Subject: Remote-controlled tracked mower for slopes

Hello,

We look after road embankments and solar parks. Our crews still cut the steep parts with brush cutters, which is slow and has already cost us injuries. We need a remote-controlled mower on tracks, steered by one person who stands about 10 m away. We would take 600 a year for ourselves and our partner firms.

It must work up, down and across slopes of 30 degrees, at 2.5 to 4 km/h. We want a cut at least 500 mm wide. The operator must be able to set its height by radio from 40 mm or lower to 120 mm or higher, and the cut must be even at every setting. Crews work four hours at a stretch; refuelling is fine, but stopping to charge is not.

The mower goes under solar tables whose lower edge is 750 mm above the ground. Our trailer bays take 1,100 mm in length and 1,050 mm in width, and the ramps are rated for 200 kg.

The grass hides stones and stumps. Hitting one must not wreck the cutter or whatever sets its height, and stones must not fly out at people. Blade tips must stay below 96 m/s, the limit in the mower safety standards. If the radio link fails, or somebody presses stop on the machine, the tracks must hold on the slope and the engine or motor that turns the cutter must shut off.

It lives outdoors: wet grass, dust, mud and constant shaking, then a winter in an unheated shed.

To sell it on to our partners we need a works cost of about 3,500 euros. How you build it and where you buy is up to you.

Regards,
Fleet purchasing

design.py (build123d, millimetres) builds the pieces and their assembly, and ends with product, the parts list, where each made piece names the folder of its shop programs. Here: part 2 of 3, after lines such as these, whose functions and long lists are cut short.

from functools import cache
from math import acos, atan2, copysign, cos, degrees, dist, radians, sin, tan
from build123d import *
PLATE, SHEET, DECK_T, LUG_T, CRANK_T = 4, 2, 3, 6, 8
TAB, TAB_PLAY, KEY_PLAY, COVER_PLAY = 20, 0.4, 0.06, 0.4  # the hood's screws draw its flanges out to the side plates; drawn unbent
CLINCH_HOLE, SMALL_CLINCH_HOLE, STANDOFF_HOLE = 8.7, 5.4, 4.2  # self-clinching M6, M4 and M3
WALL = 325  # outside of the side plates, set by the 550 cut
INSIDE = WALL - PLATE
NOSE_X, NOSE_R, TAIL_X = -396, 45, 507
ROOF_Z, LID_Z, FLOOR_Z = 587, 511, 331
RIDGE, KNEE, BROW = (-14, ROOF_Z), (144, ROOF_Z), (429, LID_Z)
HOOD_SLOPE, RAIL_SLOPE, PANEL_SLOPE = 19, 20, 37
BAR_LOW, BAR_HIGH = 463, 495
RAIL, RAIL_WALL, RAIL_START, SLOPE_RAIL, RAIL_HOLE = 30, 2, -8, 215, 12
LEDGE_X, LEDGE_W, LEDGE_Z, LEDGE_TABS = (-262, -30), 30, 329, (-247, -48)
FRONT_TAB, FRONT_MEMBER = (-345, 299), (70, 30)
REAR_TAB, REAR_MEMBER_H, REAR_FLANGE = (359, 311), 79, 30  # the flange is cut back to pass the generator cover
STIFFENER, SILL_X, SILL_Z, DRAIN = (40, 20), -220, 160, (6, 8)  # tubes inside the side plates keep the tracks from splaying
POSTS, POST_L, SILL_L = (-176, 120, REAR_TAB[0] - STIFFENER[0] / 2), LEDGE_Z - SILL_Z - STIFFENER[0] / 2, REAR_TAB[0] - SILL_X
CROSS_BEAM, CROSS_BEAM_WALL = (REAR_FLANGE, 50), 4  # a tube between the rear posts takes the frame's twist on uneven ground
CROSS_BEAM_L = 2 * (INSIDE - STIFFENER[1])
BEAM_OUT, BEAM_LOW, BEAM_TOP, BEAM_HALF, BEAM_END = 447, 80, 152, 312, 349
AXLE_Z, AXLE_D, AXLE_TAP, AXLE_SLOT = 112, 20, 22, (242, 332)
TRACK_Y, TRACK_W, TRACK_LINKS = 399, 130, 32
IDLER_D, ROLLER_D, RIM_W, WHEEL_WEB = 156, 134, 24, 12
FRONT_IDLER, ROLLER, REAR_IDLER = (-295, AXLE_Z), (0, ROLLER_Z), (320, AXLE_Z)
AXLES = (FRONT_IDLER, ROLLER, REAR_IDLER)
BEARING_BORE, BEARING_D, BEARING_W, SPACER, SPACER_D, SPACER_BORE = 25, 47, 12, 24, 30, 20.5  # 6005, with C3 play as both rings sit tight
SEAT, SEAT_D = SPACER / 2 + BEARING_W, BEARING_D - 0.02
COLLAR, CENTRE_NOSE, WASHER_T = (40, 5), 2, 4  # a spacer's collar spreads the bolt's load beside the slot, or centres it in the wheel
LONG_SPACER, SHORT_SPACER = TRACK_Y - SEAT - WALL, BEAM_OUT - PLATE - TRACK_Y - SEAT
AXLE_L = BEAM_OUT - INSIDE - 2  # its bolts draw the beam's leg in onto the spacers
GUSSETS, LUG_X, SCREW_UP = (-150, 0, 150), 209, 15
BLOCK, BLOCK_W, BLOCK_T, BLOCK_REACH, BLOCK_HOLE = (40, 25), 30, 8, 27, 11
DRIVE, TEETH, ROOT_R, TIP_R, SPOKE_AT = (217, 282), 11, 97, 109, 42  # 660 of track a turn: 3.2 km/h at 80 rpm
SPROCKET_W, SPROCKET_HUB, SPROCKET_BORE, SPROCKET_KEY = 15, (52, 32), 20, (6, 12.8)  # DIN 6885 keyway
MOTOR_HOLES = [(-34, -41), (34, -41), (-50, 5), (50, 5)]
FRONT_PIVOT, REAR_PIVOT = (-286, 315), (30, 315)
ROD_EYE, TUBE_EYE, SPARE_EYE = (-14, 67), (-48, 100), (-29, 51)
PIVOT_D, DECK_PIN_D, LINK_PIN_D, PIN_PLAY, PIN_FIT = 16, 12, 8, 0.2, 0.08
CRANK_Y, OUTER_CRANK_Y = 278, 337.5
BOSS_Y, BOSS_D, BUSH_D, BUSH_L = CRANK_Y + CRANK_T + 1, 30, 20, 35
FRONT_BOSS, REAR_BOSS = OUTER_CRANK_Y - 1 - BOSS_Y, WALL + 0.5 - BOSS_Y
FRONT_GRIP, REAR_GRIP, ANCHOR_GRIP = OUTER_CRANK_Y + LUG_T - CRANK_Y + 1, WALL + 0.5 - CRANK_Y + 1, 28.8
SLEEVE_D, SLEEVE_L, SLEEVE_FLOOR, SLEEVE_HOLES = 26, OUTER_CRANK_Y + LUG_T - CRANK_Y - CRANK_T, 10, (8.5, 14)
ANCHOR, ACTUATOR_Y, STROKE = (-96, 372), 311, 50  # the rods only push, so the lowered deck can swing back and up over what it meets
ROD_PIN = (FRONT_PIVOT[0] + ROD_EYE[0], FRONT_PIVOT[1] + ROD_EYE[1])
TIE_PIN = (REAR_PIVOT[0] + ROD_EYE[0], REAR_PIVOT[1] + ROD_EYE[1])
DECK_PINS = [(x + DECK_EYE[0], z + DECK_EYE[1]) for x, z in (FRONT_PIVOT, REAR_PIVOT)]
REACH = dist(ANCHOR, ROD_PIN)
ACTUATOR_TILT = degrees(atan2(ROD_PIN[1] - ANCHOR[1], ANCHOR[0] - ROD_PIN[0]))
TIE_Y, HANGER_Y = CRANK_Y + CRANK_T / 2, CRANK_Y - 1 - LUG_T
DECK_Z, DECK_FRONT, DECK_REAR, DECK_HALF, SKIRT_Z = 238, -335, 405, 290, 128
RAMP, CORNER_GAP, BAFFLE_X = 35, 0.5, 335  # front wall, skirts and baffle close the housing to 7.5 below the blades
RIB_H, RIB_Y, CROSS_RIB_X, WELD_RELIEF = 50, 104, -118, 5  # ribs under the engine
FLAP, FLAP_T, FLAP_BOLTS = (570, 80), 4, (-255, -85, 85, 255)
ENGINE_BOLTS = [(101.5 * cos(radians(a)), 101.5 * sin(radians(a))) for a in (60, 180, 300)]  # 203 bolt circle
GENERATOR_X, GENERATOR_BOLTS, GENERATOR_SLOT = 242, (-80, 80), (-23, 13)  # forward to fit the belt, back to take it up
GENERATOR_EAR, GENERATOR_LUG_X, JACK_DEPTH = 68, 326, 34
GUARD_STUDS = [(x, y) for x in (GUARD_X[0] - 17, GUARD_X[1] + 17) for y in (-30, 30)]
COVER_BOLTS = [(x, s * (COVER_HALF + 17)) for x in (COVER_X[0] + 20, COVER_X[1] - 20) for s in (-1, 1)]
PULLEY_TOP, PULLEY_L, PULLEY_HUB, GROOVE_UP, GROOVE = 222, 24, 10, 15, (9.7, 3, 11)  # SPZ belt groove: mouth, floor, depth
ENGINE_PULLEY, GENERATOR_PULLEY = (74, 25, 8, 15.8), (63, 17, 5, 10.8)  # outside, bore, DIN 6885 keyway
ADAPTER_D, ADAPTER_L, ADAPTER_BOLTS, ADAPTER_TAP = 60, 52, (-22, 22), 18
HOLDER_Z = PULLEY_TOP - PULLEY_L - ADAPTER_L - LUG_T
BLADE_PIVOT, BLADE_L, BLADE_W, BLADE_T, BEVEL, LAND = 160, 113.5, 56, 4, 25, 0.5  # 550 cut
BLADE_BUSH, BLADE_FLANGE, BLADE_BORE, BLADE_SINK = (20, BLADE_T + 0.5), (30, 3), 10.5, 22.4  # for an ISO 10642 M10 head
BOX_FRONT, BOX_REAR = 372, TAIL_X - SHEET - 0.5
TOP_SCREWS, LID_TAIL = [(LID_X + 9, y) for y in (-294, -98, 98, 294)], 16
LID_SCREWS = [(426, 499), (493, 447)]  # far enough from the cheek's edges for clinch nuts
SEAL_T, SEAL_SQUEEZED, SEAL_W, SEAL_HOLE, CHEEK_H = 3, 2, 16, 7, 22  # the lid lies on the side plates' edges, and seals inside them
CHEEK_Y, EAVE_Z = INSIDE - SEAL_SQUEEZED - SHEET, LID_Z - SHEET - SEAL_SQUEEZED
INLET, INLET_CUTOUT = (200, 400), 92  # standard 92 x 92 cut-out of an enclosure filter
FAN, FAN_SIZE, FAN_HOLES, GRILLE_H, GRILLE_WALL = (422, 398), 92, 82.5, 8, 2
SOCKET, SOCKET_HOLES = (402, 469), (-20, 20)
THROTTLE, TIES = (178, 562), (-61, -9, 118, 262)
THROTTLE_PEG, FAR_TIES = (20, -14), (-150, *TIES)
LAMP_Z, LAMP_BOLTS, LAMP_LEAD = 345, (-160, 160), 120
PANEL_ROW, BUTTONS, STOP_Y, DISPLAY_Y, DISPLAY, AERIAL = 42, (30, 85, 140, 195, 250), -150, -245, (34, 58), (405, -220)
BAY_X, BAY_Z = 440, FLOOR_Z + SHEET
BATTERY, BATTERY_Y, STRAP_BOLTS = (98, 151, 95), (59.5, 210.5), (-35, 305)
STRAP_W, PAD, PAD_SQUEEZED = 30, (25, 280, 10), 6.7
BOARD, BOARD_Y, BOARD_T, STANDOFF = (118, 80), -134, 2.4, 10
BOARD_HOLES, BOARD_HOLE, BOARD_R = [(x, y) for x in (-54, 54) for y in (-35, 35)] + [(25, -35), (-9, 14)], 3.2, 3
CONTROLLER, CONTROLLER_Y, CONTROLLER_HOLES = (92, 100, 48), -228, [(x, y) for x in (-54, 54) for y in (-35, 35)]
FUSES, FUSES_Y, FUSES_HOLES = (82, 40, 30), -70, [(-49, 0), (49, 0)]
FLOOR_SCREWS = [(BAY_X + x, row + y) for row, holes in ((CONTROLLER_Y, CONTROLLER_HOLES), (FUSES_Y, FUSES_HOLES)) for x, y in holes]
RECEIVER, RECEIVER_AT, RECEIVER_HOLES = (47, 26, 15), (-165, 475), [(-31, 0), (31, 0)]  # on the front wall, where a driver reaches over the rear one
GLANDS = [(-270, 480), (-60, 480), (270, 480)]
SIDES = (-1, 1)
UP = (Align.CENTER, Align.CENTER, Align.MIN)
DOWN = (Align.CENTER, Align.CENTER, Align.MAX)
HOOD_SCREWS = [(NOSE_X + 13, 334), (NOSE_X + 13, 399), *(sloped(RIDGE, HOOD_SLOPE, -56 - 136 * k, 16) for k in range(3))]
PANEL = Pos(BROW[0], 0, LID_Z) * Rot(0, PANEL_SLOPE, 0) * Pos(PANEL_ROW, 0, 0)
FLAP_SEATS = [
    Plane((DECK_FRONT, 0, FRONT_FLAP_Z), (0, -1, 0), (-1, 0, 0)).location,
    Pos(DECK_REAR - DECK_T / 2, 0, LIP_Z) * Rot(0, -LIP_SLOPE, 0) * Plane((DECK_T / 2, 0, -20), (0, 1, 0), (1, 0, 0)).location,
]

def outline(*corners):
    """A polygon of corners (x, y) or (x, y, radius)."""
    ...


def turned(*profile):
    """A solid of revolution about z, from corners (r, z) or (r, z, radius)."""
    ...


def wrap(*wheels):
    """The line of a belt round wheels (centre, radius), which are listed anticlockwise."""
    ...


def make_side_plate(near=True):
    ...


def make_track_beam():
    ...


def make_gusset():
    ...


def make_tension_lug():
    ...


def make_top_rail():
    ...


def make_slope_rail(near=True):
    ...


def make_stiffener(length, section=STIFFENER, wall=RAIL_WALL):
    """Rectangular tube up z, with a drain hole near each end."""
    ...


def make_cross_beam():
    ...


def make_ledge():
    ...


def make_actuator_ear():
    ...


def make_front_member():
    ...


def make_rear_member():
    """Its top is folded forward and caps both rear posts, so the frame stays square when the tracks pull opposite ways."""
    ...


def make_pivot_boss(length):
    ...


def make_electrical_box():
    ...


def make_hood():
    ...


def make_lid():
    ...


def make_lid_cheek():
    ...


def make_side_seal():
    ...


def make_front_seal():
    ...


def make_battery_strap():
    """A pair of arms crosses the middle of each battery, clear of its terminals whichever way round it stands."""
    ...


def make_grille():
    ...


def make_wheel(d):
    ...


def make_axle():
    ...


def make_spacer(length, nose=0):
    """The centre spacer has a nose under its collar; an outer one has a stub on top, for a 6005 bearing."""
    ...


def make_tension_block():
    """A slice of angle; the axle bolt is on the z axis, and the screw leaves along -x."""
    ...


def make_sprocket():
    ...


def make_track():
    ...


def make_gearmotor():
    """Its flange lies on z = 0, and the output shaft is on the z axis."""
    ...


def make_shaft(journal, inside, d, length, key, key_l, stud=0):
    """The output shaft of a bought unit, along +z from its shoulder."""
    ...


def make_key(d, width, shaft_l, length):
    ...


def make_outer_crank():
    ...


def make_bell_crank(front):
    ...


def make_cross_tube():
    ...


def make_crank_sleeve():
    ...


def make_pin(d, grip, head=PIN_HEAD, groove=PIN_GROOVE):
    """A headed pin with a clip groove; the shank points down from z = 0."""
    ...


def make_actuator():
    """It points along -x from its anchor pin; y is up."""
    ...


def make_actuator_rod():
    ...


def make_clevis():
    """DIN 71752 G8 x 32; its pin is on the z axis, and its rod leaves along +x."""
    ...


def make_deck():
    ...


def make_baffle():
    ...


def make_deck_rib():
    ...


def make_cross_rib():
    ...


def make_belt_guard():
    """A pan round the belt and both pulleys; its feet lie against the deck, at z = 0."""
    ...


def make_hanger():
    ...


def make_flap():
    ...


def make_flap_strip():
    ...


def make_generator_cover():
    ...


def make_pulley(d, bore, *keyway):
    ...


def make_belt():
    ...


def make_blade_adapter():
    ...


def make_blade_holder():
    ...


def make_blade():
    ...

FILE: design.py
def make_blade_bush():
    with BuildPart() as part:
        Cylinder(BLADE_FLANGE[0] / 2, BLADE_FLANGE[1], align=UP)
        Cylinder(BLADE_BUSH[0] / 2, BLADE_FLANGE[1] + BLADE_BUSH[1], align=UP)
        with Locations(Rot(180, 0, 0)):
            CounterSinkHole(BLADE_BORE / 2, BLADE_SINK / 2, counter_sink_angle=90)
    return part.part


def make_engine():
    """It stands on z = 0, about its crankshaft."""
    with BuildPart() as part:
        add(turned((0, -8), (25, -8), (25, 0), (114, 0), (114, 16, 4), (86, 16), (86, 160), (0, 160)))  # sump and crankcase
        with Locations(*((-92 - 9 * k, 0, 90) for k in range(10))):  # cylinder fins
            Box(3, 104, 100)
        for size, at, r in (((130, 76, 76), (-140, 0, 90), 12),  # cylinder and valve cover
                            ((156, 86, 88), (-139, -122, 150), 16),  # air filter
                            ((130, 78, 90), (-125, 112, 100), 20),  # muffler
                            ((76, 260, 128), (111, 0, 162), 18),  # tank
                            ((90, 40, 36), (0, -98, 140), 6),  # throttle plate
                            ((50, 170, 30), (-120, 0, 118), 8),  # inlet and exhaust ports
                            ((24, 70, 20), (70, 95, 244), 8)):  # starter handle
            with BuildPart(mode=Mode.PRIVATE) as block:
                Box(*size)
                fillet(block.edges(), r)
            add(block.part.moved(Pos(at)))
        with BuildPart(mode=Mode.PRIVATE) as shroud:
            with BuildSketch(Plane.XY.offset(156)):
                add(Face(wrap(((0, 0), 118), ((-112, 0), 70))))
            extrude(amount=62)
            fillet(shroud.edges().group_by(Axis.Z)[-1], 18)
        add(shroud.part)
        steps = [c for k in range(4) for c in ((88 - 5 * k, 226 + 8 * k), (80 - 5 * k, 226 + 8 * k), (80 - 5 * k, 232 + 8 * k), (84 - 5 * k, 232 + 8 * k))]
        add(turned((0, 216), (96, 216), (96, 222), (90, 222), *steps, (67, 260), (36, 260), (34, 263), (0, 263)))  # recoil starter
        with BuildPart(mode=Mode.PRIVATE) as rib:
            with BuildSketch(Plane.XZ):
                Polygon((60, 221), (91, 221), (67.5, 259), (60, 259), align=None)
            extrude(amount=1.5, both=True)
        with PolarLocations(0, 30):
            add(rib.part)
        with Locations((114, -95, 220)):  # fuel cap
            add(turned((0, 0), (20, 0), (20, 12), (28, 12), (28, 38, 4), (0, 40)))
            with Locations((0, 0, 12)), PolarLocations(27.5, 8):
                Cylinder(2, 22, align=UP)
        with Locations((62, 78, 16)):  # oil filler
            Cylinder(13, 222, align=UP)
        with Locations(*((x, y, 16) for x, y in ENGINE_BOLTS)):
            Hole(4, 16)  # M8
        with Locations((0, 0, 30)):
            Hole(15.05, 38)
    return part.part


def make_generator():
    with BuildPart() as part:
        add(turned((0, 0), (65, 0), (65, 14), (61, 14), (61, 96), (65, 96), (65, 124, 10), (0, 124)))
        with BuildSketch():
            SlotOverall(GENERATOR_BOLTS[1] * 2 + 28, 30, rotation=90)
            with Locations(*((0, y) for y in GENERATOR_BOLTS)):
                Circle(5, mode=Mode.SUBTRACT)  # M10
        extrude(amount=14)
        with Locations((GENERATOR_EAR, 0, 0)):
            Box(20, 24, 28, align=(Align.MAX, Align.CENTER, Align.MIN))
            with Locations(Pos(0, 0, SCREW_UP) * Rot(0, 90, 0)):
                Hole(5, JACK_DEPTH)  # M10
        with Locations((0, 0, 30)):
            Hole(11.05, 30)
    return part.part


# ---------------------------------------------------------------- bought electrics and controls


def make_throttle():
    """Its back lies on z = 0, and the lever's pivot is on the z axis."""
    with BuildPart() as part:
        with BuildSketch():
            add(outline((-46, -11, 8), (-36, -29, 8), (24, -45, 8), (40, -13, 8), (20, 18, 12), (-19, 25, 14), (-43, 11, 10)))
        extrude(amount=30)
        fillet(part.edges().group_by(Axis.Z)[-1], 4)
        with Locations(Pos(-5, -18, 30) * Rot(0, 0, -17)):
            Box(54, 1.6, 1.6)
            with Locations((0, -8)):
                Box(42, 1.6, 1.6)
        with Locations(Pos(26, -31, 15) * Rot(0, 0, -17) * Rot(0, 90, 0)):
            Cylinder(3.5, 16, align=UP)
        with BuildSketch(Plane.XY.offset(12.9)):
            Circle(12.1)
            for angle in (-25, 25):
                Rectangle(12, 40, align=(Align.CENTER, Align.MIN), rotation=angle)
            Polygon((0, 0), (17, 36), (-17, 36), align=None)
            Circle(5, mode=Mode.SUBTRACT)
        extrude(amount=4.2, mode=Mode.SUBTRACT)
        with Locations((0, 0, 30)):
            CounterBoreHole(3.2, 8, 7)
        with Locations(THROTTLE_PEG):  # keeps the housing from turning
            Cylinder(2.5, 3.5, align=DOWN)
    return part.part


def make_throttle_lever():
    with BuildPart() as part:
        with BuildSketch(Plane.XY.offset(13)):
            Circle(12)
            Rectangle(12, 40, align=(Align.CENTER, Align.MIN))
            Circle(5.05, mode=Mode.SUBTRACT)
        extrude(amount=4)
        with Locations(Pos(0, 36, 15) * Rot(-90, 0, 0)):
            Cone(8, 6, 36, align=UP)
        with Locations((0, 74, 4)):
            add(turned((0, 0), (8, 0, 4), (8, 46, 6), (0, 46)))
    return part.part


def make_unit(size, r, holes=(), d=0, depth=None):
    """A plain bought housing that stands on z = 0, with holes from below."""
    with BuildPart() as part:
        with BuildSketch():
            RectangleRounded(*size[:2], r)
        extrude(amount=size[2])
        if holes:
            with Locations(*holes):
                Cylinder(d / 2, depth or size[2], align=UP, mode=Mode.SUBTRACT)
    return part.part


def make_lamp():
    with BuildPart() as part:
        add(make_unit((400, 64, 20), 6, [(y, 0) for y in LAMP_BOLTS], 6, 14))
        with BuildSketch(Plane.XY.offset(20)):
            RectangleRounded(396, 54, 5)
        extrude(amount=7, taper=15)
        with GridLocations(400, 8, 2, 6):
            Box(4, 2, 20, align=UP, mode=Mode.SUBTRACT)
        with Locations((-LAMP_LEAD, 0)):  # grommet of its lead
            Cylinder(6, 10, align=DOWN)
    return part.part


def make_fan():
    with BuildPart() as part:
        add(make_unit((FAN_SIZE, FAN_SIZE, 25), 5, list(GridLocations(FAN_HOLES, FAN_HOLES, 2, 2)), 4.3))
        Hole(43)
        Cylinder(18, 25, align=UP)
        with Locations((0, 0, 14)), PolarLocations(30, 7):
            Box(28, 22, 2, rotation=(35, 0, 0))
    return part.part


def make_inlet_filter():
    with BuildPart() as part:
        add(make_unit((INLET_CUTOUT + 18, INLET_CUTOUT + 18, 6), 4))
        Box(INLET_CUTOUT - 0.5, INLET_CUTOUT - 0.5, 10, align=DOWN)
        with Locations((0, 0, -SHEET)):  # catches
            Box(12, INLET_CUTOUT + 1.4, 2, align=DOWN)
        with GridLocations(10, 0, 8, 1):  # louvres; the mat behind them is left out
            Box(6, 80, 20, mode=Mode.SUBTRACT)
    return part.part


def make_socket():
    with BuildPart() as part:
        with BuildSketch():
            add(outline((-30, 0, 5), (-9, -14, 12), (9, -14, 12), (30, 0, 5), (9, 14, 12), (-9, 14, 12)))
            with Locations(*((x, 0) for x in SOCKET_HOLES)):
                Circle(2.2, mode=Mode.SUBTRACT)
        extrude(amount=3)
        add(turned((0, -24), (11.7, -24), (11.7, 1), (13.5, 1), (13.5, 9, 2), (0, 9)))
        with Locations(Pos(0, 14, 5) * Rot(0, 90, 0)):  # hinge of the cap
            Cylinder(3, 25)
    return part.part


def make_battery():
    with BuildPart() as part:
        add(make_unit(BATTERY, 3))
        fillet(part.edges().group_by(Axis.Z)[-1], 2.5)
        with Locations((-35, -62, BATTERY[2]), (35, -62, BATTERY[2])):
            Box(10, 10, 6, align=UP)
    return part.part


def make_flanged_unit(size, holes):
    with BuildPart() as part:
        add(make_unit((size[0] + 28, size[1], 3), 4, holes, 4.5))
        add(make_unit(size, 4))
    return part.part


def make_board():
    return make_unit((*BOARD, BOARD_T), BOARD_R, BOARD_HOLES, BOARD_HOLE)


def make_display():
    with BuildPart() as part:
        add(make_unit((*DISPLAY, 2), 2))
        Box(DISPLAY[0] - 4.5, DISPLAY[1] - 4.5, 16, align=DOWN)
        with Locations((0, 0, -SHEET)):  # catches
            Box(8, DISPLAY[1] - 2.6, 2, align=DOWN)
    return part.part


def make_cable_tie():
    with BuildPart() as part:
        with BuildSketch():
            add(outline((-15, -17, 8), (PLATE + 1, -17, 1), (PLATE + 1, 17, 1), (-15, 17, 8)))
            add(outline((-14, -16, 7), (PLATE, -16), (PLATE, 16), (-14, 16, 7)), mode=Mode.SUBTRACT)
        extrude(amount=2.3, both=True)
    return part.part


# ---------------------------------------------------------------- standard parts

HEXAGONS = {4: (7, 2.8, 3.2, 5), 6: (10, 4, 5.2, 7), 8: (13, 5.3, 6.8, 9.2), 10: (16, 6.4, 8.4, 11.4), 12: (18, 7.5, 10.8, 14.4)}  # flats, head, nut, lock nut


def make_hexagon(flats, height, bore=0, crown=0, flange=0):
    with BuildPart() as part:
        with BuildSketch():
            RegularPolygon(flats / 2, 6, major_radius=False)
        extrude(amount=height)
        if crown:
            Cylinder(flats * 0.46, crown, align=UP)
        if flange:
            Cylinder(flange / 2, 2, align=UP)
        if bore:
            Hole(bore / 2)
    return part.part


@cache
def make_bolt(d, length):
    return make_hexagon(*HEXAGONS[d][:2]) + Cylinder(d / 2, length, align=DOWN)


@cache
def make_lock_nut(d):
    return make_hexagon(HEXAGONS[d][0], HEXAGONS[d][2], d, HEXAGONS[d][3])


def make_screw(d, length, head, height, dome=0.4):
    return turned((0, -length), (d / 2, -length), (d / 2, 0), (head / 2, 0), (head / 2, height, dome), (0, height))


def make_ring(bore, outside, t):
    return turned((bore / 2, 0), (outside / 2, 0), (outside / 2, t), (bore / 2, t))


def make_clinch_nut(d, shank, body, height):
    return turned((d / 2, -0.9), (shank / 2, -0.9), (shank / 2, 0), (body / 2, 0), (body / 2, height), (d / 2, height))


def make_clip(bore, outside, t, gap):
    with BuildPart() as part:
        add(make_ring(bore, outside, t))
        Box(outside, gap, t, align=(Align.MIN, Align.CENTER, Align.MIN), mode=Mode.SUBTRACT)
    return part.part


def out(s, at, y):
    """A place (x, z) at y on side s, with the piece's z pointing outward and its y up."""
    return Plane((at[0], s * y, at[1]), (-s, 0, 0), (0, s, 0)).location


def inward(s, at, y):
    return out(s, at, y) * Rot(0, 180, 0)


def upright(s, at, y, t=0):
    """A piece drawn in (x, z) and t thick, with its inner face at y on side s."""
    return Pos(at[0], s * (y + t / 2) + t / 2, at[1]) * Rot(90, 0, 0)


def under(x, y, z):
    return Pos(x, y, z) * Rot(180, 0, 0)


if __name__ == "__main__":
    button_screw, axle_bolt, wide_washer = make_screw(6, 12, 10.5, 3.3, 2.7), make_bolt(10, 20), make_ring(10.5, 28, WASHER_T)
    clinch_nut, small_clinch_nut, pan_screw = make_clinch_nut(6, CLINCH_HOLE, 11, 4), make_clinch_nut(4, SMALL_CLINCH_HOLE, 7.9, 2), make_screw(4, 8, 8, 3.1, 2)
    flange_nut, panel_nut, gland_nut = make_hexagon(15, 10, 10, flange=21), make_hexagon(25, 3, 22), make_hexagon(26, 6, 20)
    tension_rod, tie_rod = Cylinder(5, 120, align=DOWN), Cylinder(4, 250, align=DOWN)
    gland = turned((6, -9), (10, -9), (10, 0), (13, 0), (13, 28, 5), (6, 28))
    shoulder_screw = turned((0, -81), (3, -81), (3, -70), (3.98, -70), (3.98, 0), (6.5, 0), (6.5, 5.5, 0.8), (0, 5.5))
    sunk_screw = turned((0, -30), (5, -30), (5, -6.2), (BLADE_SINK / 2, 0), (0, 0))
    push_button = turned((0, -32), (9, -32), (9, -14), (11, -14), (11, 0), (12.5, 0), (11.5, 2.5), (8, 2.5), (8, 4, 1), (0, 4))
    stop_switch = turned((0, -40), (10, -40), (10, -14), (11, -14), (11, 0), (15, 0), (15, 6), (20, 6), (20, 16, 3), (0, 17))

    aerial = turned((0, -12), (8, -12), (8, 0), (13, 0), (13, 5, 4), (0, 5))
    shaft_y, crank_l = TRACK_Y - SPROCKET_HUB[1] / 2, PULLEY_L + ADAPTER_L - 4

    def copies(piece, places):
        return [place * piece for place in places]

    def pairs(piece, place, spots, *sizes):
        return [place(s, at, *sizes) * piece for s in SIDES for at in spots]

    hubs = [out(s, at, TRACK_Y) for s in SIDES for at in AXLES]
    seats = [hub * Pos(0, 0, z) for hub in hubs for z in (-SEAT, SPACER / 2)]
    # Each idler's axle has a tensioner at both ends: the face that it lies on, the way that this looks, the axle, and the way to the lug.
    tensioners = [(s * y, s * facing, at, 1 if at[0] < 0 else -1) for y, facing in ((BEAM_OUT, 1), (INSIDE, -1)) for s in SIDES for at in (FRONT_IDLER, REAR_IDLER)]
    along = lambda y, up, x, way: Pos(x, y + up * SCREW_UP, AXLE_Z) * Rot(0, 90 * way, 0)
    across = lambda x, z: Plane((x, 0, z), (0, 1, 0), (1, 0, 0)).location
    eye = lambda offset: (FRONT_PIVOT[0] + offset[0], FRONT_PIVOT[1] + offset[1])
    actuators = [upright(s, ANCHOR, ACTUATOR_Y) * Rot(0, 0, -ACTUATOR_TILT) for s in SIDES]
    forks = [upright(s, at, TIE_Y) * Rot(0, 0, angle) for s in SIDES for at, angle in ((ROD_PIN, 0), (TIE_PIN, 180))]
    flap_bolts = [seat * Pos(x, 0, 0) for seat in FLAP_SEATS for x in FLAP_BOLTS]
    blades = [Rot(0, 0, angle) * Pos(BLADE_PIVOT, 0, HOLDER_Z) for angle in (0, 180)]
    fan_holes = [out(-1, FAN, WALL) * place for place in GridLocations(FAN_HOLES, FAN_HOLES, 2, 2)]
    board = Pos(BAY_X, BOARD_Y, FLOOR_Z + STANDOFF)
    controller, fuses = Pos(BAY_X, CONTROLLER_Y, BAY_Z), Pos(BAY_X, FUSES_Y, BAY_Z)
    receiver = across(BOX_FRONT + SHEET, RECEIVER_AT[1]) * Pos(RECEIVER_AT[0], 0, 0)
    ties = [(s, x) for s, row in zip(SIDES, (TIES, FAR_TIES)) for x in row]
    glands = [Pos(BOX_FRONT, y, z) * Rot(0, -90, 0) for y, z in GLANDS]

    assembly = Compound(children=[
        upright(-1, (0, 0), INSIDE, PLATE) * make_side_plate(),  # Left side plate
        upright(1, (0, 0), INSIDE, PLATE) * make_side_plate(False),  # Right side plate
        *copies(make_track_beam(), [Rot(0, 0, 0), Rot(0, 0, 180)]),  # Track beam
        *copies(make_gusset(), [Plane((x - s * PLATE / 2, s * WALL, BEAM_TOP), (0, s, 0), (s, 0, 0)).location for s in SIDES for x in GUSSETS]),  # Gusset
        *copies(make_tension_lug(), [Plane((-way * LUG_X - up * LUG_T / 2, y, AXLE_Z), (0, up, 0), (up, 0, 0)).location for y, up, _, way in tensioners]),  # Tension lug
        *copies(make_top_rail(), [Pos(KNEE[0], s * (INSIDE - RAIL / 2), ROOF_Z) for s in SIDES]),  # Top rail
        Pos(KNEE[0], RAIL / 2 - INSIDE, ROOF_Z) * Rot(0, RAIL_SLOPE, 0) * make_slope_rail(),  # Left slope rail
        Pos(KNEE[0], INSIDE - RAIL / 2, ROOF_Z) * Rot(0, RAIL_SLOPE, 0) * make_slope_rail(False),  # Right slope rail
        *copies(make_ledge(), [Pos(0, -INSIDE, LEDGE_Z), under(0, INSIDE, LEDGE_Z + PLATE)]),  # Ledge
        *copies(make_stiffener(SILL_L), [Pos(SILL_X, s * (INSIDE - STIFFENER[1] / 2), SILL_Z) * Rot(0, 90, 0) for s in SIDES]),  # Sill
        *copies(make_stiffener(POST_L), [Pos(x, s * (INSIDE - STIFFENER[1] / 2), LEDGE_Z - POST_L) for s in SIDES for x in POSTS]),  # Post
        *pairs(make_actuator_ear(), upright, [ANCHOR], ACTUATOR_Y - 10 - PLATE, PLATE),  # Actuator ear
        Pos(FRONT_TAB[0], 0, FRONT_TAB[1]) * make_front_member(),  # Front member
        Pos(REAR_TAB[0], 0, REAR_TAB[1]) * make_rear_member(),  # Rear member
        out(1, (REAR_TAB[0] - CROSS_BEAM[0] / 2, LEDGE_Z - CROSS_BEAM[1] / 2), -CROSS_BEAM_L / 2) * make_cross_beam(),  # Cross beam
        *pairs(make_pivot_boss(FRONT_BOSS), out, [FRONT_PIVOT], BOSS_Y),  # Front boss
        *pairs(make_pivot_boss(REAR_BOSS), out, [REAR_PIVOT], BOSS_Y),  # Rear boss
        *pairs(make_ring(PIVOT_D, BUSH_D + 0.04, BUSH_L), out, [FRONT_PIVOT, REAR_PIVOT], BOSS_Y + 2),  # Pivot bush
        make_electrical_box(),  # Electrical box
        make_hood(),  # Hood
        make_lid(),  # Lid
        *pairs(make_lid_cheek(), upright, [(0, 0)], CHEEK_Y, SHEET),  # Lid cheek
        *pairs(make_side_seal(), upright, [(0, 0)], CHEEK_Y + SHEET, SEAL_T),  # Side seal
        Pos(TOP_SCREWS[0][0], 0, LID_Z - SHEET - SEAL_T) * Rot(0, 0, 90) * make_front_seal(),  # Front seal
        *pairs(button_screw, out, HOOD_SCREWS, WALL),  # Hood screw
        *pairs(clinch_nut, inward, HOOD_SCREWS, INSIDE - COVER_PLAY - SHEET),  # Hood nut
        *pairs(button_screw, out, LID_SCREWS, WALL),  # Lid screw
        *copies(button_screw, [Pos(x, y, LID_Z) for x, y in TOP_SCREWS]),  # Lid screw
        *pairs(clinch_nut, inward, LID_SCREWS, CHEEK_Y),  # Lid nut
        *copies(clinch_nut, [under(x, y, EAVE_Z - SHEET) for x, y in TOP_SCREWS]),  # Box nut
        *copies(small_clinch_nut, [under(x, y, FLOOR_Z) for x, y in FLOOR_SCREWS]),  # Floor nut
        *copies(small_clinch_nut, [receiver * under(x, y, -SHEET) for x, y in RECEIVER_HOLES]),  # Receiver nut

        *pairs(make_wheel(IDLER_D), out, [FRONT_IDLER, REAR_IDLER], TRACK_Y),  # Idler
        *pairs(make_wheel(ROLLER_D), out, [ROLLER], TRACK_Y),  # Roller
        *copies(make_ring(32.1, BEARING_D, BEARING_W), seats),  # Bearing outer ring
        *copies(make_ring(BEARING_BORE, 32, BEARING_W), seats),  # Bearing inner ring
        *pairs(make_spacer(SPACER, CENTRE_NOSE), out, AXLES, TRACK_Y - SPACER / 2),  # Centre spacer
        *pairs(make_spacer(SHORT_SPACER), inward, AXLES, BEAM_OUT - PLATE),  # Short spacer
        *pairs(make_spacer(LONG_SPACER), out, AXLES, WALL),  # Long spacer
        *pairs(make_axle(), out, AXLES, (INSIDE + BEAM_OUT - AXLE_L) / 2),  # Axle
        *pairs(wide_washer, inward, [ROLLER], INSIDE),  # Axle washer
        *pairs(wide_washer, out, [ROLLER], BEAM_OUT),  # Axle washer
        *[inward(s, at, INSIDE - (WASHER_T if at == ROLLER else BLOCK_T)) * axle_bolt for s in SIDES for at in AXLES],  # Axle bolt
        *[out(s, at, BEAM_OUT + (WASHER_T if at == ROLLER else BLOCK_T)) * axle_bolt for s in SIDES for at in AXLES],  # Axle bolt
        *copies(make_tension_block(), [Plane((at[0], y, AXLE_Z), (-way, 0, 0), (0, up, 0)).location for y, up, at, way in tensioners]),  # Tension block
        *[along(y, up, at[0] + way * (BLOCK_REACH - BLOCK_T), -way) * tension_rod for y, up, at, way in tensioners],  # Tension screw
        *copies(make_hexagon(16, 5, 10), [along(y, up, at[0] + way * BLOCK_REACH, way) for y, up, at, way in tensioners]),  # Tension jam nut
        *[along(y, up, -way * (LUG_X + face * LUG_T / 2), -way * face) * flange_nut for face in (1, -1) for y, up, _, way in tensioners],  # Tension nut
        *pairs(make_gearmotor(), out, [DRIVE], WALL),  # Gearmotor
        *pairs(make_shaft(25, shaft_y - WALL - 20, SPROCKET_BORE, SPROCKET_HUB[1] - 1, 6, 25, 20), out, [DRIVE], shaft_y),  # Gearmotor shaft
        *[inward(s, DRIVE, INSIDE) * Pos(x, y, 0) * make_bolt(8, 16) for s in SIDES for x, y in MOTOR_HOLES],  # Gearmotor bolt
        *pairs(make_key(SPROCKET_BORE, 6, SPROCKET_HUB[1] - 1, 25), out, [DRIVE], shaft_y),  # Sprocket key
        *pairs(make_sprocket(), out, [DRIVE], TRACK_Y),  # Sprocket
        *pairs(make_ring(13, 28, 3), out, [DRIVE], shaft_y + SPROCKET_HUB[1]),  # Sprocket washer
        *pairs(make_lock_nut(12), out, [DRIVE], shaft_y + SPROCKET_HUB[1] + 3),  # Sprocket nut
        *pairs(make_track(), upright, [(0, 0)], TRACK_Y),  # Track

        *pairs(make_bell_crank(True), upright, [FRONT_PIVOT], CRANK_Y, CRANK_T),  # Front bell crank
        *pairs(make_bell_crank(False), upright, [REAR_PIVOT], CRANK_Y, CRANK_T),  # Rear bell crank
        out(1, eye(TUBE_EYE), 0) * make_cross_tube(),  # Cross tube
        *pairs(make_outer_crank(), upright, [FRONT_PIVOT], OUTER_CRANK_Y, LUG_T),  # Outer crank
        *pairs(make_crank_sleeve(), out, [eye(TUBE_EYE)], CRANK_Y + CRANK_T),  # Crank sleeve
        *pairs(make_screw(8, 20, 13, 8), out, [eye(TUBE_EYE)], CRANK_Y + CRANK_T + SLEEVE_FLOOR),  # Sleeve screw
        *pairs(make_pin(PIVOT_D, FRONT_GRIP), out, [FRONT_PIVOT], OUTER_CRANK_Y + LUG_T),  # Front pivot pin
        *pairs(make_pin(PIVOT_D, REAR_GRIP), out, [REAR_PIVOT], WALL + 0.5),  # Rear pivot pin
        *pairs(make_clip(12, 23, 1.3, 10), inward, [FRONT_PIVOT, REAR_PIVOT], CRANK_Y - 1),  # Pivot clip
        *copies(make_actuator(), actuators),  # Actuator
        *copies(make_actuator_rod(), actuators),  # Actuator rod
        *pairs(make_pin(LINK_PIN_D, ANCHOR_GRIP, (13, 2.5), (6, 0.75)), out, [ANCHOR], WALL),  # Anchor pin
        *pairs(make_clip(6, 12, 0.7, 5), inward, [ANCHOR], WALL - ANCHOR_GRIP),  # Anchor clip
        *pairs(shoulder_screw, out, [ROD_PIN], OUTER_CRANK_Y + LUG_T),  # Crank screw
        *pairs(make_lock_nut(6), inward, [ROD_PIN], OUTER_CRANK_Y + LUG_T - 70),  # Crank nut
        *copies(make_clevis(), forks),  # Clevis
        *copies(make_hexagon(13, 4, 8), [fork * Pos(48, 0, 0) * Rot(0, 90, 0) for fork in forks]),  # Clevis nut
        *[fork * Pos(33, 0, 0) * Rot(0, -90, 0) * tie_rod for fork in forks[::2]],  # Tie rod
        *pairs(make_pin(LINK_PIN_D, 16.5, (13, 2.5), (6, 0.75)), inward, [TIE_PIN], TIE_Y - 8),  # Clevis pin
        *pairs(make_clip(6, 12, 0.7, 5), out, [TIE_PIN], TIE_Y + 8.5),  # Clevis clip
        *pairs(make_pin(DECK_PIN_D, 16, (18, 3), (9, 1.15)), inward, DECK_PINS, HANGER_Y - 0.5),  # Deck pin
        *pairs(make_clip(9, 18.5, 1.1, 7.5), out, DECK_PINS, CRANK_Y + CRANK_T + 0.5),  # Deck clip

        make_deck(),  # Deck
        across(BAFFLE_X, DECK_Z - DECK_T) * make_baffle(),  # Baffle
        *pairs(make_deck_rib(), upright, [((BAFFLE_X + DECK_FRONT + DECK_T + CORNER_GAP) / 2, DECK_Z - DECK_T)], RIB_Y, PLATE),  # Deck rib
        across(CROSS_RIB_X - PLATE, DECK_Z - DECK_T) * make_cross_rib(),  # Cross rib
        across(GENERATOR_LUG_X, DECK_Z) * Rot(0, 0, 90) * make_tension_lug(),  # Generator lug
        *pairs(make_hanger(), upright, DECK_PINS, HANGER_Y, LUG_T),  # Hanger
        *copies(make_flap(), FLAP_SEATS),  # Flap
        *copies(make_flap_strip(), [seat * Pos(0, 0, FLAP_T) for seat in FLAP_SEATS]),  # Flap strip
        *[place * Pos(0, 0, FLAP_T + DECK_T) * make_bolt(6, 20) for place in flap_bolts],  # Flap bolt
        *[place * under(0, 0, -DECK_T) * make_lock_nut(6) for place in flap_bolts],  # Flap nut
        Pos(0, 0, DECK_Z) * make_engine(),  # Engine
        under(0, 0, PULLEY_TOP) * make_shaft(30, DECK_Z + 30 - PULLEY_TOP, ENGINE_PULLEY[1], crank_l, 8, 63),  # Crankshaft
        *copies(make_ring(8.4, 16, 1.6), [under(x, y, DECK_Z - DECK_T) for x, y in ENGINE_BOLTS]),  # Engine washer
        *[under(x, y, DECK_Z - DECK_T - 1.6) * make_bolt(8, 20) for x, y in ENGINE_BOLTS],  # Engine bolt
        under(0, 0, PULLEY_TOP) * make_key(ENGINE_PULLEY[1], 8, crank_l, 63),  # Crankshaft key
        Pos(0, 0, PULLEY_TOP - PULLEY_L) * make_pulley(*ENGINE_PULLEY),  # Engine pulley
        Pos(0, 0, HOLDER_Z + LUG_T) * make_blade_adapter(),  # Blade adapter
        Pos(0, 0, HOLDER_Z) * make_blade_holder(),  # Blade holder
        under(0, 0, HOLDER_Z) * make_ring(10.5, 20, 2),  # Crankshaft washer
        under(0, 0, HOLDER_Z - 2) * make_bolt(10, 35),  # Crankshaft bolt
        *[under(0, y, HOLDER_Z) * make_bolt(8, 20) for y in ADAPTER_BOLTS],  # Holder bolt
        *copies(make_blade(), [place * Pos(0, 0, -BLADE_BUSH[1]) for place in blades]),  # Blade
        *copies(make_blade_bush(), [place * Pos(0, 0, -BLADE_BUSH[1] - BLADE_FLANGE[1]) for place in blades]),  # Blade bush
        *[place * under(0, 0, -BLADE_BUSH[1] - BLADE_FLANGE[1]) * sunk_screw for place in blades],  # Blade bolt
        *[place * Pos(0, 0, LUG_T) * make_lock_nut(10) for place in blades],  # Blade nut
        Pos(GENERATOR_X, 0, DECK_Z) * make_generator(),  # Generator
        under(GENERATOR_X, 0, PULLEY_TOP) * make_shaft(22, DECK_Z + 30 - PULLEY_TOP, GENERATOR_PULLEY[1], PULLEY_L - 1, 5, 18, 20),  # Generator shaft
        *[under(GENERATOR_X, y, DECK_Z - DECK_T) * wide_washer for y in GENERATOR_BOLTS],  # Generator washer
        *[under(GENERATOR_X, y, DECK_Z - DECK_T - WASHER_T) * axle_bolt for y in GENERATOR_BOLTS],  # Generator bolt
        under(GENERATOR_X, 0, PULLEY_TOP) * make_key(GENERATOR_PULLEY[1], 5, PULLEY_L - 1, 18),  # Generator key
        Pos(GENERATOR_X, 0, PULLEY_TOP - PULLEY_L) * make_pulley(*GENERATOR_PULLEY),  # Generator pulley
        under(GENERATOR_X, 0, PULLEY_TOP - PULLEY_L) * make_ring(13, 28, 3),  # Pulley washer
        under(GENERATOR_X, 0, PULLEY_TOP - PULLEY_L - 3) * make_lock_nut(12),  # Pulley nut
        Pos(0, 0, PULLEY_TOP - PULLEY_L + GROOVE_UP) * make_belt(),  # Belt

        across(GENERATOR_LUG_X + LUG_T, DECK_Z + SCREW_UP) * make_bolt(10, 40),  # Jack bolt
        Pos(0, 0, DECK_Z - DECK_T) * make_belt_guard(),  # Belt guard
        *copies(Cylinder(3, 16, align=UP), [under(x, y, DECK_Z) for x, y in GUARD_STUDS]),  # Guard stud
        *[under(x, y, DECK_Z - DECK_T - SHEET) * make_lock_nut(6) for x, y in GUARD_STUDS],  # Guard nut
        Pos(0, 0, DECK_Z) * make_generator_cover(),  # Generator cover
        *[Pos(x, y, DECK_Z + SHEET) * make_bolt(6, 16) for x, y in COVER_BOLTS],  # Cover bolt
        *[under(x, y, DECK_Z - DECK_T) * make_lock_nut(6) for x, y in COVER_BOLTS],  # Cover nut

        out(-1, THROTTLE, WALL) * make_throttle(),  # Throttle
        out(-1, THROTTLE, WALL) * make_throttle_lever(),  # Throttle lever
        out(-1, THROTTLE, WALL + 23) * make_screw(6, 35, 10, 6),  # Throttle screw
        inward(-1, THROTTLE, INSIDE) * clinch_nut,  # Throttle nut
        Plane((NOSE_X, 0, LAMP_Z), (0, -1, 0), (-1, 0, 0)).location * make_lamp(),  # Lamp
        *[Pos(NOSE_X + SHEET, y, LAMP_Z) * Rot(0, 90, 0) * button_screw for y in LAMP_BOLTS],  # Lamp screw
        out(-1, FAN, WALL) * make_grille(),  # Grille
        inward(-1, FAN, INSIDE) * make_fan(),  # Fan
        *copies(make_screw(4, 45, 8, 3.1, 2), [place * Pos(0, 0, GRILLE_H) for place in fan_holes]),  # Fan screw
        *[place * under(0, 0, -PLATE - 25) * make_lock_nut(4) for place in fan_holes],  # Fan nut
        Pos(BOX_FRONT, *INLET) * Rot(0, -90, 0) * make_inlet_filter(),  # Inlet filter
        out(-1, SOCKET, WALL) * make_socket(),  # Charging socket
        *copies(pan_screw, [out(-1, SOCKET, WALL + 3) * Pos(x, 0, 0) for x in SOCKET_HOLES]),  # Socket screw
        *copies(make_battery(), [Pos(BAY_X, y, BAY_Z) * Rot(0, 0, turn) for y, turn in zip(BATTERY_Y, (0, 180))]),  # Battery
        Pos(BAY_X, sum(STRAP_BOLTS) / 2, BAY_Z) * make_battery_strap(),  # Battery strap
        under(BAY_X, sum(STRAP_BOLTS) / 2, BAY_Z + BATTERY[2] + PAD_SQUEEZED) * make_unit(PAD, 1),  # Battery pad
        *[Pos(BAY_X, y, BAY_Z + SHEET) * make_bolt(6, 16) for y in STRAP_BOLTS],  # Strap bolt
        *[under(BAY_X, y, FLOOR_Z) * make_lock_nut(6) for y in STRAP_BOLTS],  # Strap nut
        controller * make_flanged_unit(CONTROLLER, CONTROLLER_HOLES),  # Motor controller
        fuses * make_flanged_unit(FUSES, FUSES_HOLES),  # Fuse block
        *copies(pan_screw, [Pos(x, y, BAY_Z + 3) for x, y in FLOOR_SCREWS]),  # Floor screw
        receiver * make_flanged_unit(RECEIVER, RECEIVER_HOLES),  # Receiver
        *copies(pan_screw, [receiver * Pos(x, y, 3) for x, y in RECEIVER_HOLES]),  # Receiver screw
        board * make_board(),  # Relay board
        *copies(make_ring(3, STANDOFF_HOLE, STANDOFF), [board * Pos(x, y, -STANDOFF) for x, y in BOARD_HOLES]),  # Standoff
        *copies(make_screw(3, 8, 5.6, 2.4, 1.2), [board * Pos(x, y, BOARD_T) for x, y in BOARD_HOLES]),  # Board screw
        *copies(gland, glands),  # Gland
        *[place * under(0, 0, -SHEET) * gland_nut for place in glands],  # Gland nut
        *[PANEL * Pos(0, y, 0) * push_button for y in BUTTONS],  # Panel switch
        PANEL * Pos(0, STOP_Y, 0) * stop_switch,  # Stop switch
        *[PANEL * under(0, y, -SHEET) * panel_nut for y in (*BUTTONS, STOP_Y)],  # Panel nut
        PANEL * Pos(0, DISPLAY_Y, 0) * make_display(),  # Battery display
        Pos(*AERIAL, LID_Z) * aerial,  # Aerial
        under(*AERIAL, LID_Z - SHEET) * make_hexagon(24, 8, 16),  # Aerial nut
        *copies(make_cable_tie(), [Plane((x, s * INSIDE, (BAR_LOW + BAR_HIGH) / 2), (0, s, 0), (s, 0, 0)).location for s, x in ties]),  # Cable tie
    ])

    ORANGE, GREY, DARK, ZINC, BLACK = "#f0500f paint", "#50575e paint", "#33383d paint", "zinc steel", "black plastic"
    MILD, FREE, THIN = "mild steel S235", "free-cutting steel 11SMnPb30", "steel DC01"
    made = {
        (MILD, ORANGE): ["Left side plate", "Right side plate", "Track beam", "Gusset", "Tension lug", "Top rail", "Left slope rail", "Right slope rail",
                         "Ledge", "Sill", "Post", "Actuator ear", "Front member", "Rear member", "Cross beam", "Front boss", "Rear boss"],
        (THIN, ORANGE): ["Electrical box", "Hood", "Lid", "Lid cheek", "Generator cover"],
        (MILD, GREY): ["Front bell crank", "Rear bell crank", "Cross tube", "Outer crank", "Crank sleeve", "Tension block"],
        (MILD, DARK): ["Deck", "Baffle", "Deck rib", "Cross rib", "Hanger", "Flap strip", "Blade holder"],
        (THIN, DARK): ["Belt guard"],
        (THIN, ZINC): ["Battery strap"],
        (FREE, ZINC): ["Centre spacer", "Short spacer", "Long spacer", "Engine pulley", "Generator pulley"],
        ("steel C45", ZINC): ["Axle", "Front pivot pin", "Rear pivot pin", "Blade adapter", "Blade bush"],
        ("cast iron", ZINC): ["Idler", "Roller"],
        ("ductile iron", "black paint"): ["Sprocket"],
        ("alloy steel 42CrMo4", "black paint"): ["Blade"],  # a hard skin at the edges; eye and core stay tough, at about 30 HRC
        ("rubber NR", "black rubber"): ["Flap"],
        ("foam", "black rubber"): ["Front seal", "Side seal"],  # closed-cell EPDM, self-adhesive
        ("ASA", BLACK): ["Grille"],
        ("FR4", "green"): ["Relay board"],
    }
    standard = {
        "ISO7380 M6x12": ["Hood screw", "Lid screw", "Lamp screw"], "CLINCH M6": ["Hood nut", "Lid nut", "Box nut", "Throttle nut"], "CLINCH M4": ["Floor nut", "Receiver nut"],
        "BEARING 6005-2RS C3": ["Bearing outer ring", "Bearing inner ring"], "ISO4017 M10x20": ["Axle bolt", "Generator bolt"],
        "ROD M10x120": ["Tension screw"], "ISO4035 M10": ["Tension jam nut"], "ISO4017 M8x16": ["Gearmotor bolt"],
        "ISO7089 M8": ["Engine washer"], "ISO4017 M10x40": ["Jack bolt"], "STUD M6x16": ["Guard stud"],
        "ISO7040 M12": ["Sprocket nut", "Pulley nut"], "ISO4762 M8x20": ["Sleeve screw"], "DIN6799 12": ["Pivot clip"],
        "DIN6799 6": ["Anchor clip", "Clevis clip"], "DIN6799 9": ["Deck clip"], "ISO4035 M8": ["Clevis nut"], "ROD M8x250": ["Tie rod"],
        "ISO7040 M6": ["Crank nut", "Flap nut", "Cover nut", "Guard nut", "Strap nut"], "ISO4017 M6x20": ["Flap bolt"],
        "ISO7089 M10": ["Crankshaft washer"], "ISO4017 M10x35": ["Crankshaft bolt"], "ISO4017 M8x20": ["Engine bolt", "Holder bolt"],
        "ISO10642 M10x30": ["Blade bolt"], "ISO7040 M10": ["Blade nut"], "ISO4017 M6x16": ["Cover bolt", "Strap bolt"],
        "ISO4762 M6x35": ["Throttle screw"], "ISO7045 M4x45": ["Fan screw"], "ISO10511 M4": ["Fan nut"], "ISO7045 M4x8": ["Socket screw", "Floor screw", "Receiver screw"],
        "STANDOFF M3x10": ["Standoff"], "ISO7045 M3x8": ["Board screw"], "ISO4035 M16x1.5": ["Aerial nut"],
    }
    finishes = (dict.fromkeys(("Axle bolt", "Tension screw", "Tension jam nut", "Sleeve screw", "Throttle screw", "Gearmotor bolt"), "blackened steel")
                | dict.fromkeys(("Box nut", "Floor nut", "Receiver nut", "Throttle nut", "Standoff"), "steel"))  # these go in unplated, before the frame is welded
    LOCKED = ("Hood screw", "Lid screw", "Lamp screw", "Axle bolt", "Gearmotor bolt", "Engine bolt", "Generator bolt", "Holder bolt", "Crankshaft bolt",
              "Jack bolt", "Sleeve screw", "Floor screw", "Receiver screw", "Board screw", "Socket screw", "Throttle screw")

    def unit(name, finish, material, grams=None, *threads, **more):
        return {"bought": name, "finish": finish, "material": material, **({"grams": grams} if grams else {}), "threads": list(threads), **more}

    def thread(d, pitch, at, low, high, male=False):
        return {"male": male, "d": d, "pitch": pitch, "from": [*at, low], "to": [*at, high]}

    AXIS = (0, 0)
    GEARMOTOR = "gearmotor 24 V 450 W 80 rpm with spring brake and suppressor"
    ACTUATOR = "push-only linear actuator 24 V 1500 N, 50 stroke (its rod lifts off the nut), with limit switches and suppressor"
    ENGINE = "petrol engine 224 cc 5.5 kW 3200 rpm, vertical shaft, recoil start"
    GENERATOR = "generator 28 V 1000 W with rectifier, and regulator with shunt input (charge held to 3.5 A)"
    THROTTLE_UNIT = "mower throttle control with friction brake and cable"
    units = {
        "Pivot bush": unit("sintered bronze bush 16 x 20 x 35", "bronze", "sintered bronze"),
        "Axle washer": unit("hardened washer DIN 6340 M10", ZINC, "steel"), "Generator washer": unit("hardened washer DIN 6340 M10", ZINC, "steel"),
        "Sprocket washer": unit("washer 13 x 28 x 3", ZINC, "steel"), "Pulley washer": unit("washer 13 x 28 x 3", ZINC, "steel"),
        "Tension nut": unit("serrated flange nut DIN 6923 M10", ZINC, "steel", None, thread(10, 1.5, AXIS, 0, 10)),
        "Gearmotor": unit(GEARMOTOR, "aluminium", "aluminium", 5500, *(thread(8, 1.25, at, 0, 12) for at in MOTOR_HOLES)),
        "Gearmotor shaft": unit(GEARMOTOR, "steel", "steel", None, thread(12, 1.75, AXIS, SPROCKET_HUB[1] - 1, SPROCKET_HUB[1] + 19, True)),
        "Sprocket key": unit("key DIN 6885 6 x 6 x 25", "steel", "steel"),
        "Crankshaft key": unit("key DIN 6885 8 x 7 x 63", "steel", "steel"),
        "Generator key": unit("key DIN 6885 5 x 5 x 18", "steel", "steel"),
        "Track": unit("endless rubber track 130 x 60 x 32 with steel cords and cores", "black rubber", "rubber NR", 8000),
        "Actuator": unit(ACTUATOR, "aluminium", "aluminium", 800), "Actuator rod": unit(ACTUATOR, "stainless steel", "stainless steel 304", 200),
        "Anchor pin": unit("grooved clevis pin 8 x 29", ZINC, "steel"), "Clevis pin": unit("grooved clevis pin 8 x 16", ZINC, "steel"),
        "Deck pin": unit("grooved clevis pin 12 x 16", ZINC, "steel"),
        "Crank screw": unit("shoulder screw ISO 7379 8 x 70", "blackened steel", "steel", None, thread(6, 1, AXIS, -70, -81, True)),
        "Clevis": unit("clevis DIN 71752 G8 x 32", ZINC, "steel", None, {"male": False, "d": 8, "pitch": 1.25, "from": [48, 0, 0], "to": [32, 0, 0]}),
        "Engine": unit(ENGINE, BLACK, "aluminium", 15000, *(thread(8, 1.25, at, 0, 16) for at in ENGINE_BOLTS)),
        "Crankshaft": unit(ENGINE, "steel", "steel", None, thread(10, 1.5, AXIS, crank_l, crank_l - 30)),
        "Generator": unit(GENERATOR, "aluminium", "aluminium", 4200, *(thread(10, 1.5, (0, y), 0, 14) for y in GENERATOR_BOLTS),
                          {"male": False, "d": 10, "pitch": 1.5, "from": [GENERATOR_EAR, 0, SCREW_UP], "to": [GENERATOR_EAR - JACK_DEPTH, 0, SCREW_UP]}),
        "Generator shaft": unit(GENERATOR, "steel", "steel", None, thread(12, 1.75, AXIS, PULLEY_L - 1, PULLEY_L + 19, True)),
        "Belt": unit("cogged V-belt XPZ 687", "black rubber", "rubber CR"),
        "Throttle": unit(THROTTLE_UNIT, "#2c2e30 plastic", "PA6-GF30", 110), "Throttle lever": unit(THROTTLE_UNIT, BLACK, "PA6-GF30", 40),
        "Lamp": unit("LED light bar 24 V 36 W", "#8a8f99 paint", "aluminium", 800, *(thread(6, 1, (y, 0), 0, 14) for y in LAMP_BOLTS)),
        "Fan": unit("fan 92 x 25, 24 V 3 W", BLACK, "PBT-GF30", 90),
        "Inlet filter": unit("snap-in enclosure filter IP54 for a 92 x 92 cut-out, with louvres and washable mat", BLACK, "ASA", 60),
        "Charging socket": unit("capped two-pole charging socket 30 V 10 A", BLACK, "PA6-GF30", 20),
        "Battery": unit("sealed lead-acid battery 12 V 12 Ah with M5 terminals", BLACK, "ABS", 3800),
        "Battery pad": unit("self-adhesive foam strip 25 x 10", "black rubber", "foam"),
        "Motor controller": unit("two-channel motor controller 24 V 2 x 40 A with main relay, brake outputs and fused outlets", "aluminium", "aluminium", 600),
        "Fuse block": unit("covered fuse block 32 V with minus bus and battery shunt: 100 A controller, 50 A generator, 10 A charger", BLACK, "PA6-GF30", 150),
        "Gland": unit("cable gland M20 x 1.5, 6 to 12 mm", BLACK, "PA6", 12, thread(20, 1.5, AXIS, 0, -9, True)),
        "Gland nut": unit("gland lock nut M20 x 1.5", BLACK, "PA6", 3, thread(20, 1.5, AXIS, 0, 6)),
        # The transmitter is packed with the mower
        "Receiver": unit("six-channel radio receiver 2.4 GHz 5 V in a flanged case, no pulses without signal, as a set with its hand transmitter", BLACK, "PA6-GF30", 25),
        "Panel switch": unit("latching push switch 22 mm 24 V 5 A", "stainless steel", "stainless steel 304", 30, thread(22, 1, AXIS, 0, -14, True)),
        "Stop switch": unit("latching mushroom stop switch 22 mm 24 V 5 A, normally closed", "#c01830 plastic", "PA6-GF30", 90, thread(22, 1, AXIS, 0, -14, True)),
        "Panel nut": unit("panel nut M22 x 1", ZINC, "steel", None, thread(22, 1, AXIS, 0, 3)),
        "Battery display": unit("snap-in battery display 24 V", "dark grey plastic", "ASA", 25),
        "Aerial": unit("low-profile aerial 2.4 GHz", "#b8bcc0 plastic", "ASA", 25, thread(16, 1.5, AXIS, 0, -12, True)),
        "Cable tie": unit("cable tie 4.6 x 150", BLACK, "PA6", flexible=True),
    }

    def n(name, *numbers):
        return [f"{name}-{k}" for k in numbers]

    def first(name, count):
        return n(name, *range(1, count + 1))

    def half(k, **counts):
        """The copies on the left (0) or right (1) of pieces that come so many a side."""
        return [copy for name, count in counts.items() for copy in first(name.replace("_", " "), 2 * count)[k * count:(k + 1) * count]]

    def joined(how, to, names):
        return [[name, to, how] for name in names]

    def put(names, way=None, travel=60, **more):
        return {"put": names, **({"from": list(way), "travel": travel} if way else {}), **more}

    def both(way, travel, **counts):
        """A step on each side; the way's y counts outward."""
        return [put(half(k, **counts), (way[0], s * way[1], way[2]), travel) for k, s in enumerate(SIDES)]

    def hinge(name, on, at, axis=(0, 1, 0), **more):
        return {"name": name, "type": "hinge", "on": on, "moves": name, "at": list(at), "axis": list(axis), **more}

    def spot(at, y):
        return [at[0], y, at[1]]

    def group(name, steps):
        return {"group": name, "steps": steps}

    OUT, IN, ABOVE, BELOW, AHEAD, BEHIND = (0, 1, 0), (0, -1, 0), (0, 0, 1), (0, 0, -1), (-1, 0, 0), (1, 0, 0)
    HANDS = list(zip((0, 1), SIDES, ("left", "right")))
    PLATES = ["Left side plate-1", "Right side plate-1"]
    WHEELS = ["Idler-1", "Roller-1", "Idler-2", "Idler-3", "Roller-2", "Idler-4"]
    WHEEL_NAMES = [f"{hand} {which}" for _, _, hand in HANDS for which in ("front idler", "roller", "rear idler")]
    RINGS = [n("Bearing outer ring", k) + n("Bearing inner ring", k) for k in range(1, 13)]
    STUBS = [f"{which} spacer-{k}" for k in range(1, 7) for which in ("Long", "Short")]
    panel_way, flap_ways = tuple(Plane(PANEL).z_dir), [Plane(seat).z_dir for seat in FLAP_SEATS]
    # The cranks' swing for the actuators' stroke, by the law of cosines
    arm, base = dist(FRONT_PIVOT, ROD_PIN), dist(FRONT_PIVOT, ANCHOR)
    open_angle, shut_angle = (degrees(acos((arm**2 + base**2 - length**2) / (2 * arm * base))) for length in (REACH, REACH - STROKE))
    SWING = open_angle - shut_angle

    # The deck's weight keeps the rods down on their nuts; lifted by the ground, it draws them out, as far as the end of their stroke
    bodies = {
        "frame": [],
        "rocker": ["Cross tube-1", *(c for k in (0, 1) for c in half(k, Front_bell_crank=1, Outer_crank=1, Crank_sleeve=1, Sleeve_screw=1, Crank_screw=1, Crank_nut=1))],
        "deck": ["Deck-1", "Engine-1", "Generator-1", "Generator cover-1", "Belt-1", *first("Hanger", 4), *first("Deck pin", 4), *first("Deck clip", 4),
                 *first("Flap", 2), *first("Flap strip", 2), *first("Flap bolt", 8), *first("Flap nut", 8), *first("Engine bolt", 3),
                 *first("Generator bolt", 2), *first("Generator washer", 2), *first("Cover bolt", 4), *first("Cover nut", 4), *first("Engine washer", 3),
                 "Baffle-1", *first("Deck rib", 2), "Cross rib-1", "Generator lug-1", "Jack bolt-1", "Belt guard-1", *first("Guard stud", 4), *first("Guard nut", 4)],
        "cutter": ["Crankshaft-1", "Crankshaft key-1", "Engine pulley-1", "Blade adapter-1", "Blade holder-1", "Crankshaft washer-1", "Crankshaft bolt-1",
                   *first("Holder bolt", 2), *first("Blade bush", 2), *first("Blade bolt", 2), *first("Blade nut", 2)],
        "blade 1": ["Blade-1"], "blade 2": ["Blade-2"],
        "generator": ["Generator shaft-1", "Generator key-1", "Generator pulley-1", "Pulley washer-1", "Pulley nut-1"],
        "throttle": ["Throttle lever-1"],
        **{name: [WHEELS[k], *n("Bearing outer ring", 2 * k + 1, 2 * k + 2)] for k, name in enumerate(WHEEL_NAMES)},
    }
    joints = [
        hinge("rocker", "frame", spot(FRONT_PIVOT, 0), range=[0, SWING], holds_by=["Actuator rod-1", "Actuator-1"]),  # both lead screws hold; limit switches end the range
        hinge("deck", "rocker", spot(DECK_PINS[0], 0)),
        hinge("cutter", "deck", (0, 0, DECK_Z), BELOW),
        hinge("blade 1", "cutter", (BLADE_PIVOT, 0, HOLDER_Z), BELOW),  # the blades swing freely, and fly out at speed
        hinge("blade 2", "cutter", (-BLADE_PIVOT, 0, HOLDER_Z), BELOW),
        hinge("generator", "deck", (GENERATOR_X, 0, DECK_Z), BELOW),
        hinge("throttle", "frame", spot(THROTTLE, -WALL), range=[-25, 25], holds_by=["Throttle lever-1", "Throttle-1"]),
    ]
    loops, joins, inner_lugs = [], [], [n("Tension lug", 5, 6), n("Tension lug", 7, 8)]
    couples = [{"follows": "generator", "drive": "cutter", "between": ["Generator pulley-1", "Engine pulley-1"], "belt": "Belt-1"}]
